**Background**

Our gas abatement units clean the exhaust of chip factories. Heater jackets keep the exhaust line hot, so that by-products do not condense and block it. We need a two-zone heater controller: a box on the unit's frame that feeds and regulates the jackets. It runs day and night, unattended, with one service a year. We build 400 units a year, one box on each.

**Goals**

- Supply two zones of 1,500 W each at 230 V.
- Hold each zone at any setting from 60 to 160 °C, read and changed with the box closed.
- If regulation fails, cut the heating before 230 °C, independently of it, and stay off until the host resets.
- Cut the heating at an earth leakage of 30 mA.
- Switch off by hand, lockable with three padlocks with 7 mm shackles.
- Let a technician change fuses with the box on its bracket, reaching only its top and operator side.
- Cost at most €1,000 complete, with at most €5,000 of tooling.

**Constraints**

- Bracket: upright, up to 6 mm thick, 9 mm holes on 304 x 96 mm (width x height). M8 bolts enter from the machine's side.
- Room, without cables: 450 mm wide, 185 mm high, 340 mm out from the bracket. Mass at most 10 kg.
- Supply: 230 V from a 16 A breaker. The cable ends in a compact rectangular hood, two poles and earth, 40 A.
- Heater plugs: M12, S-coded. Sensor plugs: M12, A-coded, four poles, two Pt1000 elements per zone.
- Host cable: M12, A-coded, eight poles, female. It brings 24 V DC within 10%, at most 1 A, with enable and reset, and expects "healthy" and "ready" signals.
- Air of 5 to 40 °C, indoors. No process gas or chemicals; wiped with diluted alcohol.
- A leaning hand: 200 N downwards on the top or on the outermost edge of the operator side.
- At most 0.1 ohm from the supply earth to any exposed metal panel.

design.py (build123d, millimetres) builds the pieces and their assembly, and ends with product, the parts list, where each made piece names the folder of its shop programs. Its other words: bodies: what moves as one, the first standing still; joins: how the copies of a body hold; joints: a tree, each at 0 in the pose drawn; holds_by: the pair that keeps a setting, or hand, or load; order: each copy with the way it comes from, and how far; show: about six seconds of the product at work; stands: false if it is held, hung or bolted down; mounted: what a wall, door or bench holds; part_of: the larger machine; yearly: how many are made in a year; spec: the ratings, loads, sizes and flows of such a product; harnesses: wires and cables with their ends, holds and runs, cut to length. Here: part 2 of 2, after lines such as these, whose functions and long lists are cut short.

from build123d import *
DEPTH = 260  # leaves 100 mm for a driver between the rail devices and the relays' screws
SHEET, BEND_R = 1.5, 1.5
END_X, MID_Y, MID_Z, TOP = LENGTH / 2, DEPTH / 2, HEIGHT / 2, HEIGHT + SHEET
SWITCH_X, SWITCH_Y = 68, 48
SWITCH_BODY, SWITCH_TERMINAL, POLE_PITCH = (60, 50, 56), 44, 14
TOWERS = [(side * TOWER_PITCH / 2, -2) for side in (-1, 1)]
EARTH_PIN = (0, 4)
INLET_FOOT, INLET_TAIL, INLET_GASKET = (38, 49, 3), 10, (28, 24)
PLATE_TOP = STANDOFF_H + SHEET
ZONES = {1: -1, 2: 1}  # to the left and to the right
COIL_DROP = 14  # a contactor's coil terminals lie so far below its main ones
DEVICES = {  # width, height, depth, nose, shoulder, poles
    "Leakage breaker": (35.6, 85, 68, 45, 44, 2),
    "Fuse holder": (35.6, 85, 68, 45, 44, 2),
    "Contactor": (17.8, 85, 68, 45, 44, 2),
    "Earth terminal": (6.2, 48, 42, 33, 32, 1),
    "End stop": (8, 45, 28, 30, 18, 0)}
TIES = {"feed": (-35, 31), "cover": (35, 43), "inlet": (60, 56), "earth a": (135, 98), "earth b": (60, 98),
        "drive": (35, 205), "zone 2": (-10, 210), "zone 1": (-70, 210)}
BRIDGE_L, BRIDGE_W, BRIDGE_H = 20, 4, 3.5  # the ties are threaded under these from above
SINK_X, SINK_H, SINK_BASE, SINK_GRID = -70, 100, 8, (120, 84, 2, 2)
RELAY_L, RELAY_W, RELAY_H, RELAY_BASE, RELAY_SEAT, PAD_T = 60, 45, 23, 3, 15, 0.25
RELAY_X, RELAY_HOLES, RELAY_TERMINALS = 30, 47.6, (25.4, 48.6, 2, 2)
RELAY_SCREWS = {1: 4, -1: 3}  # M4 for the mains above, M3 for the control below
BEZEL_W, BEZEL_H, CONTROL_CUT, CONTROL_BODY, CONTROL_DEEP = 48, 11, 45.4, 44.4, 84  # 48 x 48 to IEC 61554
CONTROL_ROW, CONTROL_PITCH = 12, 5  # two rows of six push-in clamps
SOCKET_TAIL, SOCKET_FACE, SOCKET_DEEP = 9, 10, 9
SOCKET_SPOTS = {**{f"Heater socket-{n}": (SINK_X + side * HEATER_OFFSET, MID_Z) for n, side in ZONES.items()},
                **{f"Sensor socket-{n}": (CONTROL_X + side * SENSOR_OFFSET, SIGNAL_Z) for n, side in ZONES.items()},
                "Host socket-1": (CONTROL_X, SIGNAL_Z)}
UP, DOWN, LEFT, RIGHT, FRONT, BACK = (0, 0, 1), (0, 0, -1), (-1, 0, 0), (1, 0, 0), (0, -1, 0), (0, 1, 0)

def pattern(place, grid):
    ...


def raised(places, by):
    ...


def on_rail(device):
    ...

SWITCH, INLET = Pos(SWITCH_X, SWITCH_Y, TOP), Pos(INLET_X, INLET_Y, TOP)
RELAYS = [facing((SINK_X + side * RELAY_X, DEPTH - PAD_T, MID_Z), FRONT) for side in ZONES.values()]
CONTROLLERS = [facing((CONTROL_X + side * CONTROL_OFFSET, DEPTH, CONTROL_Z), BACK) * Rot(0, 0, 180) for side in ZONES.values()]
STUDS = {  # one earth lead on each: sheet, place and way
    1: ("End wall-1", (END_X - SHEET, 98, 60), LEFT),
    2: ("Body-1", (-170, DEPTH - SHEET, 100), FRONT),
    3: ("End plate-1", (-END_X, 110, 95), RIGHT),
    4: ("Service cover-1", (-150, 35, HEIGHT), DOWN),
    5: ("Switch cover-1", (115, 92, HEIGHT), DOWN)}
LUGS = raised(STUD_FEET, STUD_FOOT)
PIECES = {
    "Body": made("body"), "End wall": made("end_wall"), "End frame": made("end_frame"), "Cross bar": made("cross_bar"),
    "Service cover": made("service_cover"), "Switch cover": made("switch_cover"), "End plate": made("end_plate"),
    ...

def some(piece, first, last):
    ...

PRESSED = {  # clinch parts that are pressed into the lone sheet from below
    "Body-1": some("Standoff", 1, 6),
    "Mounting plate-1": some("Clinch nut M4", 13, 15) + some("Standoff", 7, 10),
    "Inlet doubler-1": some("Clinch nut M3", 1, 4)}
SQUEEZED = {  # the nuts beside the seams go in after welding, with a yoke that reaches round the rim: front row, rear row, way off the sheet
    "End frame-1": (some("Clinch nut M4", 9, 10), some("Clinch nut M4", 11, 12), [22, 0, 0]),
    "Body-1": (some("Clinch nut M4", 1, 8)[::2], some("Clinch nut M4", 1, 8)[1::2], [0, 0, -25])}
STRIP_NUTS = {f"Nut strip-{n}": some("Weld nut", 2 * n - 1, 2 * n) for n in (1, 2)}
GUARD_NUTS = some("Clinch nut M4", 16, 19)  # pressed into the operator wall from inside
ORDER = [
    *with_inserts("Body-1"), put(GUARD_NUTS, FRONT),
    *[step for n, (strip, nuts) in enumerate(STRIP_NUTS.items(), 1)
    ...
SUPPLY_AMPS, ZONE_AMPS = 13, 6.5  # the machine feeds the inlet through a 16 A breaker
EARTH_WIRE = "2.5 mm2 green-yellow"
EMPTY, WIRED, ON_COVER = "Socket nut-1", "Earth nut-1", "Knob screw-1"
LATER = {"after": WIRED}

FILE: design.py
# Each controller's supply, relay drive and alarm contact; the contacts in series give READY only while both zones are at temperature
CONTROL_NETS = {1: "VCC GND HEAT1 DRIVE1 ARMED WARM", 2: "VCC GND HEAT2 DRIVE2 WARM READY"}


def end(on, by, out, *places):
    pins = [place.position for place in places]
    return {"on": on, "by": by, "out": out, "at": sum(pins, Vector()) / len(pins), "pins": dict(enumerate(pins, 1))}


def entries(device, n, way):
    width, height, _, _, shoulder, poles = DEVICES[device]
    return pattern(on_rail(device)[n - 1] * Pos(0, way[1] * height / 2, shoulder / 2), (width / poles, 0, poles, 1))


def device_end(device, n, way):
    return end(f"{device}-{n}", "ferrule", way, *entries(device, n, way))


def coil_end(n):
    return end(f"Contactor-{n}", "ferrule", BACK, *raised(entries("Contactor", n, BACK), -COIL_DROP)) | LATER


def controller_end(n, way, poles):
    clamps = pattern(CONTROLLERS[n - 1] * Pos(0, way[2] * CONTROL_ROW, -CONTROL_DEEP), (CONTROL_PITCH, 0, poles, 1))
    return end(f"Controller-{n}", "ferrule", FRONT, *clamps[::-1]) | LATER


def inlet_end(*spots):
    # The stripped wires go into the fitted contacts from below, and are clamped by a key from the mating side
    return end("Inlet contacts-1", "screw", DOWN, *[INLET * Pos(*spot, -INLET_TAIL) for spot in spots])


def isolator_end(way):
    return end("Isolator-1", "ferrule", way, *[SWITCH * Pos(way[0] * SWITCH_BODY[0] / 2, y, -SWITCH_TERMINAL) for y in (-POLE_PITCH, 0)])


def relay_end(n, way, *sides):
    across, along = RELAY_TERMINALS[:2]
    screws = [RELAYS[n - 1] * Pos(side * across / 2, way[2] * along / 2, RELAY_SEAT) for side in sides]
    return end(f"Relay terminals-{n}", f"ring M{RELAY_SCREWS[way[2]]}", way, *screws) | {"row": FRONT}


def socket_end(on):
    x, z = SOCKET_SPOTS[on]
    return {"on": on, "by": "lead", "at": (x, DEPTH - SHEET - SOCKET_TAIL, z), "out": FRONT}


def lug_end(stud, out):
    return end(f"Earth stud-{stud}", "ring M6", out, LUGS[stud - 1]) | {"row": STUDS[stud][2]}


def board_end(ref):
    return {"board": "Control board-1", "ref": ref} | LATER


def ties(radius, *names, after=WIRED):
    return {name: {"tie": "Mounting plate-1", "at": (*TIES[name], PLATE_TOP + BRIDGE_H + radius), "along": LEFT, "after": after} for name in names}


def pair(stage, a, b, mm2, amps):
    return [[f"L{stage}", f"{a}.1", f"{b}.1", f"{mm2} mm2 brown", amps], [f"N{stage}", f"{a}.2", f"{b}.2", f"{mm2} mm2 blue", amps]]


def signals(a, first, b, nets, colours, amps):
    return [[net, f"{a}.{first + k}", f"{b}.{k + 1}", f"AWG24 {colour}", amps] for k, (net, colour) in enumerate(zip(nets.split(), colours.split()))]


def covered(cover, *runs):
    return [{"via": via, "cover": cover} for via in runs]


def harness(name, ends, runs, wires, holds=None, after=WIRED):
    return {"name": name, "after": after, "ends": ends, "holds": holds or {}, "runs": runs, "wires": wires}


def earth_lead(name, near, via, far, after, holds=None):
    return harness(f"{name} earth", {"near": near, "far": far}, [["near", *via, "far"]], [["PE", "near.1", "far.1", EARTH_WIRE]], holds, after)


HARNESSES = [
    harness("Inlet", {"inlet": inlet_end(*TOWERS), "isolator": isolator_end(RIGHT)},
            covered("ties", ["inlet", 55, "isolator"]), pair("", "inlet", "isolator", 2.5, SUPPLY_AMPS), after=ON_COVER),
    # The switch cover is wired on the bench; its leads have loops that let it stand beside the case or lie upside down on it
    harness("Feed", {"isolator": isolator_end(LEFT), "breaker": device_end("Leakage breaker", 1, FRONT)},
            covered("sleeve", ["isolator", 290, (10, 35, 70), (60, 20, 58), (100, 20, 40), (60, 25, 22), "feed"]) + covered("ties", ["feed", 75, "breaker"]),
            pair(0, "isolator", "breaker", 2.5, SUPPLY_AMPS), ties(4.5, "feed", after=ON_COVER), ON_COVER),
    earth_lead("Supply", inlet_end(EARTH_PIN), [270, (175, 45, 75), (160, 56, 25), "inlet", 80], device_end("Earth terminal", 4, FRONT), ON_COVER,
               ties(2, "inlet", after=ON_COVER)),
    earth_lead("Switch cover", lug_end(5, RIGHT), [270, (160, 80, 95), (130, 42, 40), "cover", 66], device_end("Earth terminal", 2, FRONT), ON_COVER,
               ties(2, "cover", after=ON_COVER)),
    earth_lead("Case", lug_end(1, DOWN), [85, "earth a", 76, "earth b", 102], device_end("Earth terminal", 4, BACK), "Controller clamp-1",
               ties(2, "earth a", "earth b")),
    earth_lead("Sink", lug_end(2, UP), [150], end("Heat sink-1", "ring M4", UP, Pos(SINK_X, DEPTH, MID_Z)) | {"row": FRONT}, "Sink screw-1"),
    earth_lead("End plate", lug_end(3, BACK), [190], device_end("Earth terminal", 3, BACK) | {"after": "@end plate"}, "Earth stud-3"),
    earth_lead("Service cover", lug_end(4, RIGHT), [290, (-65, 30, 100), (-130, 25, 65)], device_end("Earth terminal", 3, FRONT), "Earth stud-4"),
    # Mains wires in screw clamps are tied in pairs: one that comes loose is held by the other
    harness("Distribution", {"breaker": device_end("Leakage breaker", 1, BACK), **{f"fuses{n}": device_end("Fuse holder", n, BACK) for n in ZONES}},
            covered("ties", *[["breaker", 60, f"fuses{n}"] for n in ZONES]), [w for n in ZONES for w in pair(1, "breaker", f"fuses{n}", 1.5, ZONE_AMPS)]),
    harness("Host", {"board": board_end("J1"), "socket": socket_end("Host socket-1")}, covered("ties", ["board", 110, "socket"]),
            signals("board", 1, "socket", "+24V GND ENABLE RESET HEALTHY READY", "white brown green yellow grey pink", 0.5), after=EMPTY),
    harness("Controllers", {"board": board_end("J5"), **{f"controller{n}": controller_end(n, UP, 6) for n in ZONES}},
            covered("ties", *[["board", 120, f"controller{n}"] for n in ZONES]),
            [w for n in ZONES for w in signals("board", 6 * n - 5, f"controller{n}", CONTROL_NETS[n], "red black orange violet yellow yellow", 0.15)]),
    # The only 24 V wires among the mains: sleeved all along, and tied down on the floor
    harness("Drive", {"board": board_end("J4"), **{f"relay{n}": relay_end(n, DOWN, 1, -1) for n in ZONES}, **{f"coil{n}": coil_end(n) for n in ZONES}},
            covered("grey sleeve", ["board", 115, "drive", 47, "zone 2", 61, "zone 1"], ["drive", 102, "coil2"], ["zone 2", 55, "relay2"],
                    ["zone 1", 55, "relay1"], ["zone 1", 122, "coil1"]),
            [w for n in ZONES for w in signals("board", 4 * n - 3, f"relay{n}", f"HEAT{n} DRIVE{n}", "orange violet", 0.012)
             + signals("board", 4 * n - 1, f"coil{n}", "ARMED GND", "red black", 0.09)], ties(3, "drive", "zone 2", "zone 1"), EMPTY)]
for n, side in ZONES.items():
    HARNESSES += [
        harness(f"Sensor {n}", {"socket": socket_end(f"Sensor socket-{n}"), "controller": controller_end(n, DOWN, 2), "board": board_end(f"J{n + 1}")},
                covered("twisted", ["socket", 140, "controller"], ["socket", 110, "board"]),
                signals("socket", 1, "controller", f"TEMP{n} RETURN{n}", "brown white", 0.001)
                + signals("socket", 3, "board", f"OVER{n} GND", "blue black", 0.001), after=EMPTY),
        harness(f"Link {n}", {"fuses": device_end("Fuse holder", n, FRONT), "contactor": device_end("Contactor", n, FRONT)},
                covered("ties", ["fuses", 45, "contactor"]), pair(f"{n}1", "fuses", "contactor", 1.5, ZONE_AMPS)),
        harness(f"Output {n}", {"contactor": device_end("Contactor", n, BACK) | LATER, "earth": device_end("Earth terminal", n, BACK) | LATER,
                                "in": relay_end(n, UP, -side), "out": relay_end(n, UP, side), "socket": socket_end(f"Heater socket-{n}")},
                covered("ties", ["contactor", 42, "branch", 100, "socket"]) + [["earth", 64, "branch", 135, "in"], ["out", 125, "socket"]],
                # S-coded socket to IEC 61076-2-111: L on 1, N on 3, earth on the leading contact PE; 2 is not fitted
                [[f"L{n}2", "contactor.1", "in.1", "1.5 mm2 brown", ZONE_AMPS], [f"L{n}3", "out.1", "socket.1", "1.5 mm2 brown", ZONE_AMPS],
                 [f"N{n}2", "contactor.2", "socket.3", "1.5 mm2 blue", ZONE_AMPS], ["PE", "earth.1", "socket.PE", "1.5 mm2 green-yellow"]],
                {"branch": {"at": (on_rail("Contactor")[n - 1] * Pos(0, 82, 40)).position, "along": (0, 1, 0.5)}}, EMPTY)]

product = {
    "name": "Gas abatement heater controller",
    "yearly": 400,
    "part_of": "gas abatement system",
    "stands": False, "mounted": ["Body-1"],
    "pieces": PIECES,
    "bodies": {"case": [], "knob": ["Knob-1", "Shaft-1", "Knob screw-1"]},
    "joins": [*[[piece, "Body-1", "weld"] for piece in ("End wall-1", "End frame-1", "Cross bar-1")],  # TIG, dressed flush
              *[[f"Earth stud-{n}", sheet, "weld"] for n, (sheet, _, _) in STUDS.items()],  # short-cycle stud welds
              *[[strip, "Body-1", "weld"] for strip in STRIP_NUTS], ["Inlet doubler-1", "Switch cover-1", "weld"],  # spot welds
              *[[nut, strip, "weld"] for strip, nuts in STRIP_NUTS.items() for nut in nuts],  # projection welds
              # Clinched: the sheet flows round a knurl or hexagon into an undercut; the shanks are drawn plain
              *[[part, sheet, "press"] for sheet, parts in PRESSED.items() for part in parts],
              *[[nut, sheet, "press"] for sheet, (front, rear, _) in SQUEEZED.items() for nut in front + rear],
              *[[nut, "Body-1", "press"] for nut in GUARD_NUTS],
              # The earth terminals between the stops grip the rail too, with a metal foot
              *[[f"End stop-{n}", "Rail-1", "clamp"] for n in ZONES]],
    "joints": [{"name": "isolator", "type": "hinge", "on": "case", "moves": "knob", "at": [SWITCH_X, SWITCH_Y, TOP], "axis": DOWN,
                "range": [0, 90], "holds_by": ["Shaft-1", "Isolator-1"]}],
    "order": ORDER,
    "harnesses": HARNESSES,
    "show": [{"light": True, "seconds": 1}, {"move": {"isolator": 90}, "seconds": 1.5}, {"move": {"isolator": 90}, "seconds": 2},
             {"move": {"isolator": 0}, "seconds": 1.5}],
    "spec": {"volts": 230, "watts": 3000, "grams": 9150, "size": [408, 312, 165], "range_c": [5, 40],
             "loads": [{"joint": "isolator", "newton_metres": 2.3},
                       *[{"on": on, "newtons": 200, "way": DOWN} for on in ("Inlet housing-1", "Sink guard-1", "Fuse holder-2")]],  # a leaning hand
             "mates": [*[[nut, "M8"] for nut in some("Weld nut", 1, 4)], *[[socket, "M12x1"] for socket in SOCKET_SPOTS],
                       ["Inlet housing-1", "rectangular connector hood"]]}}
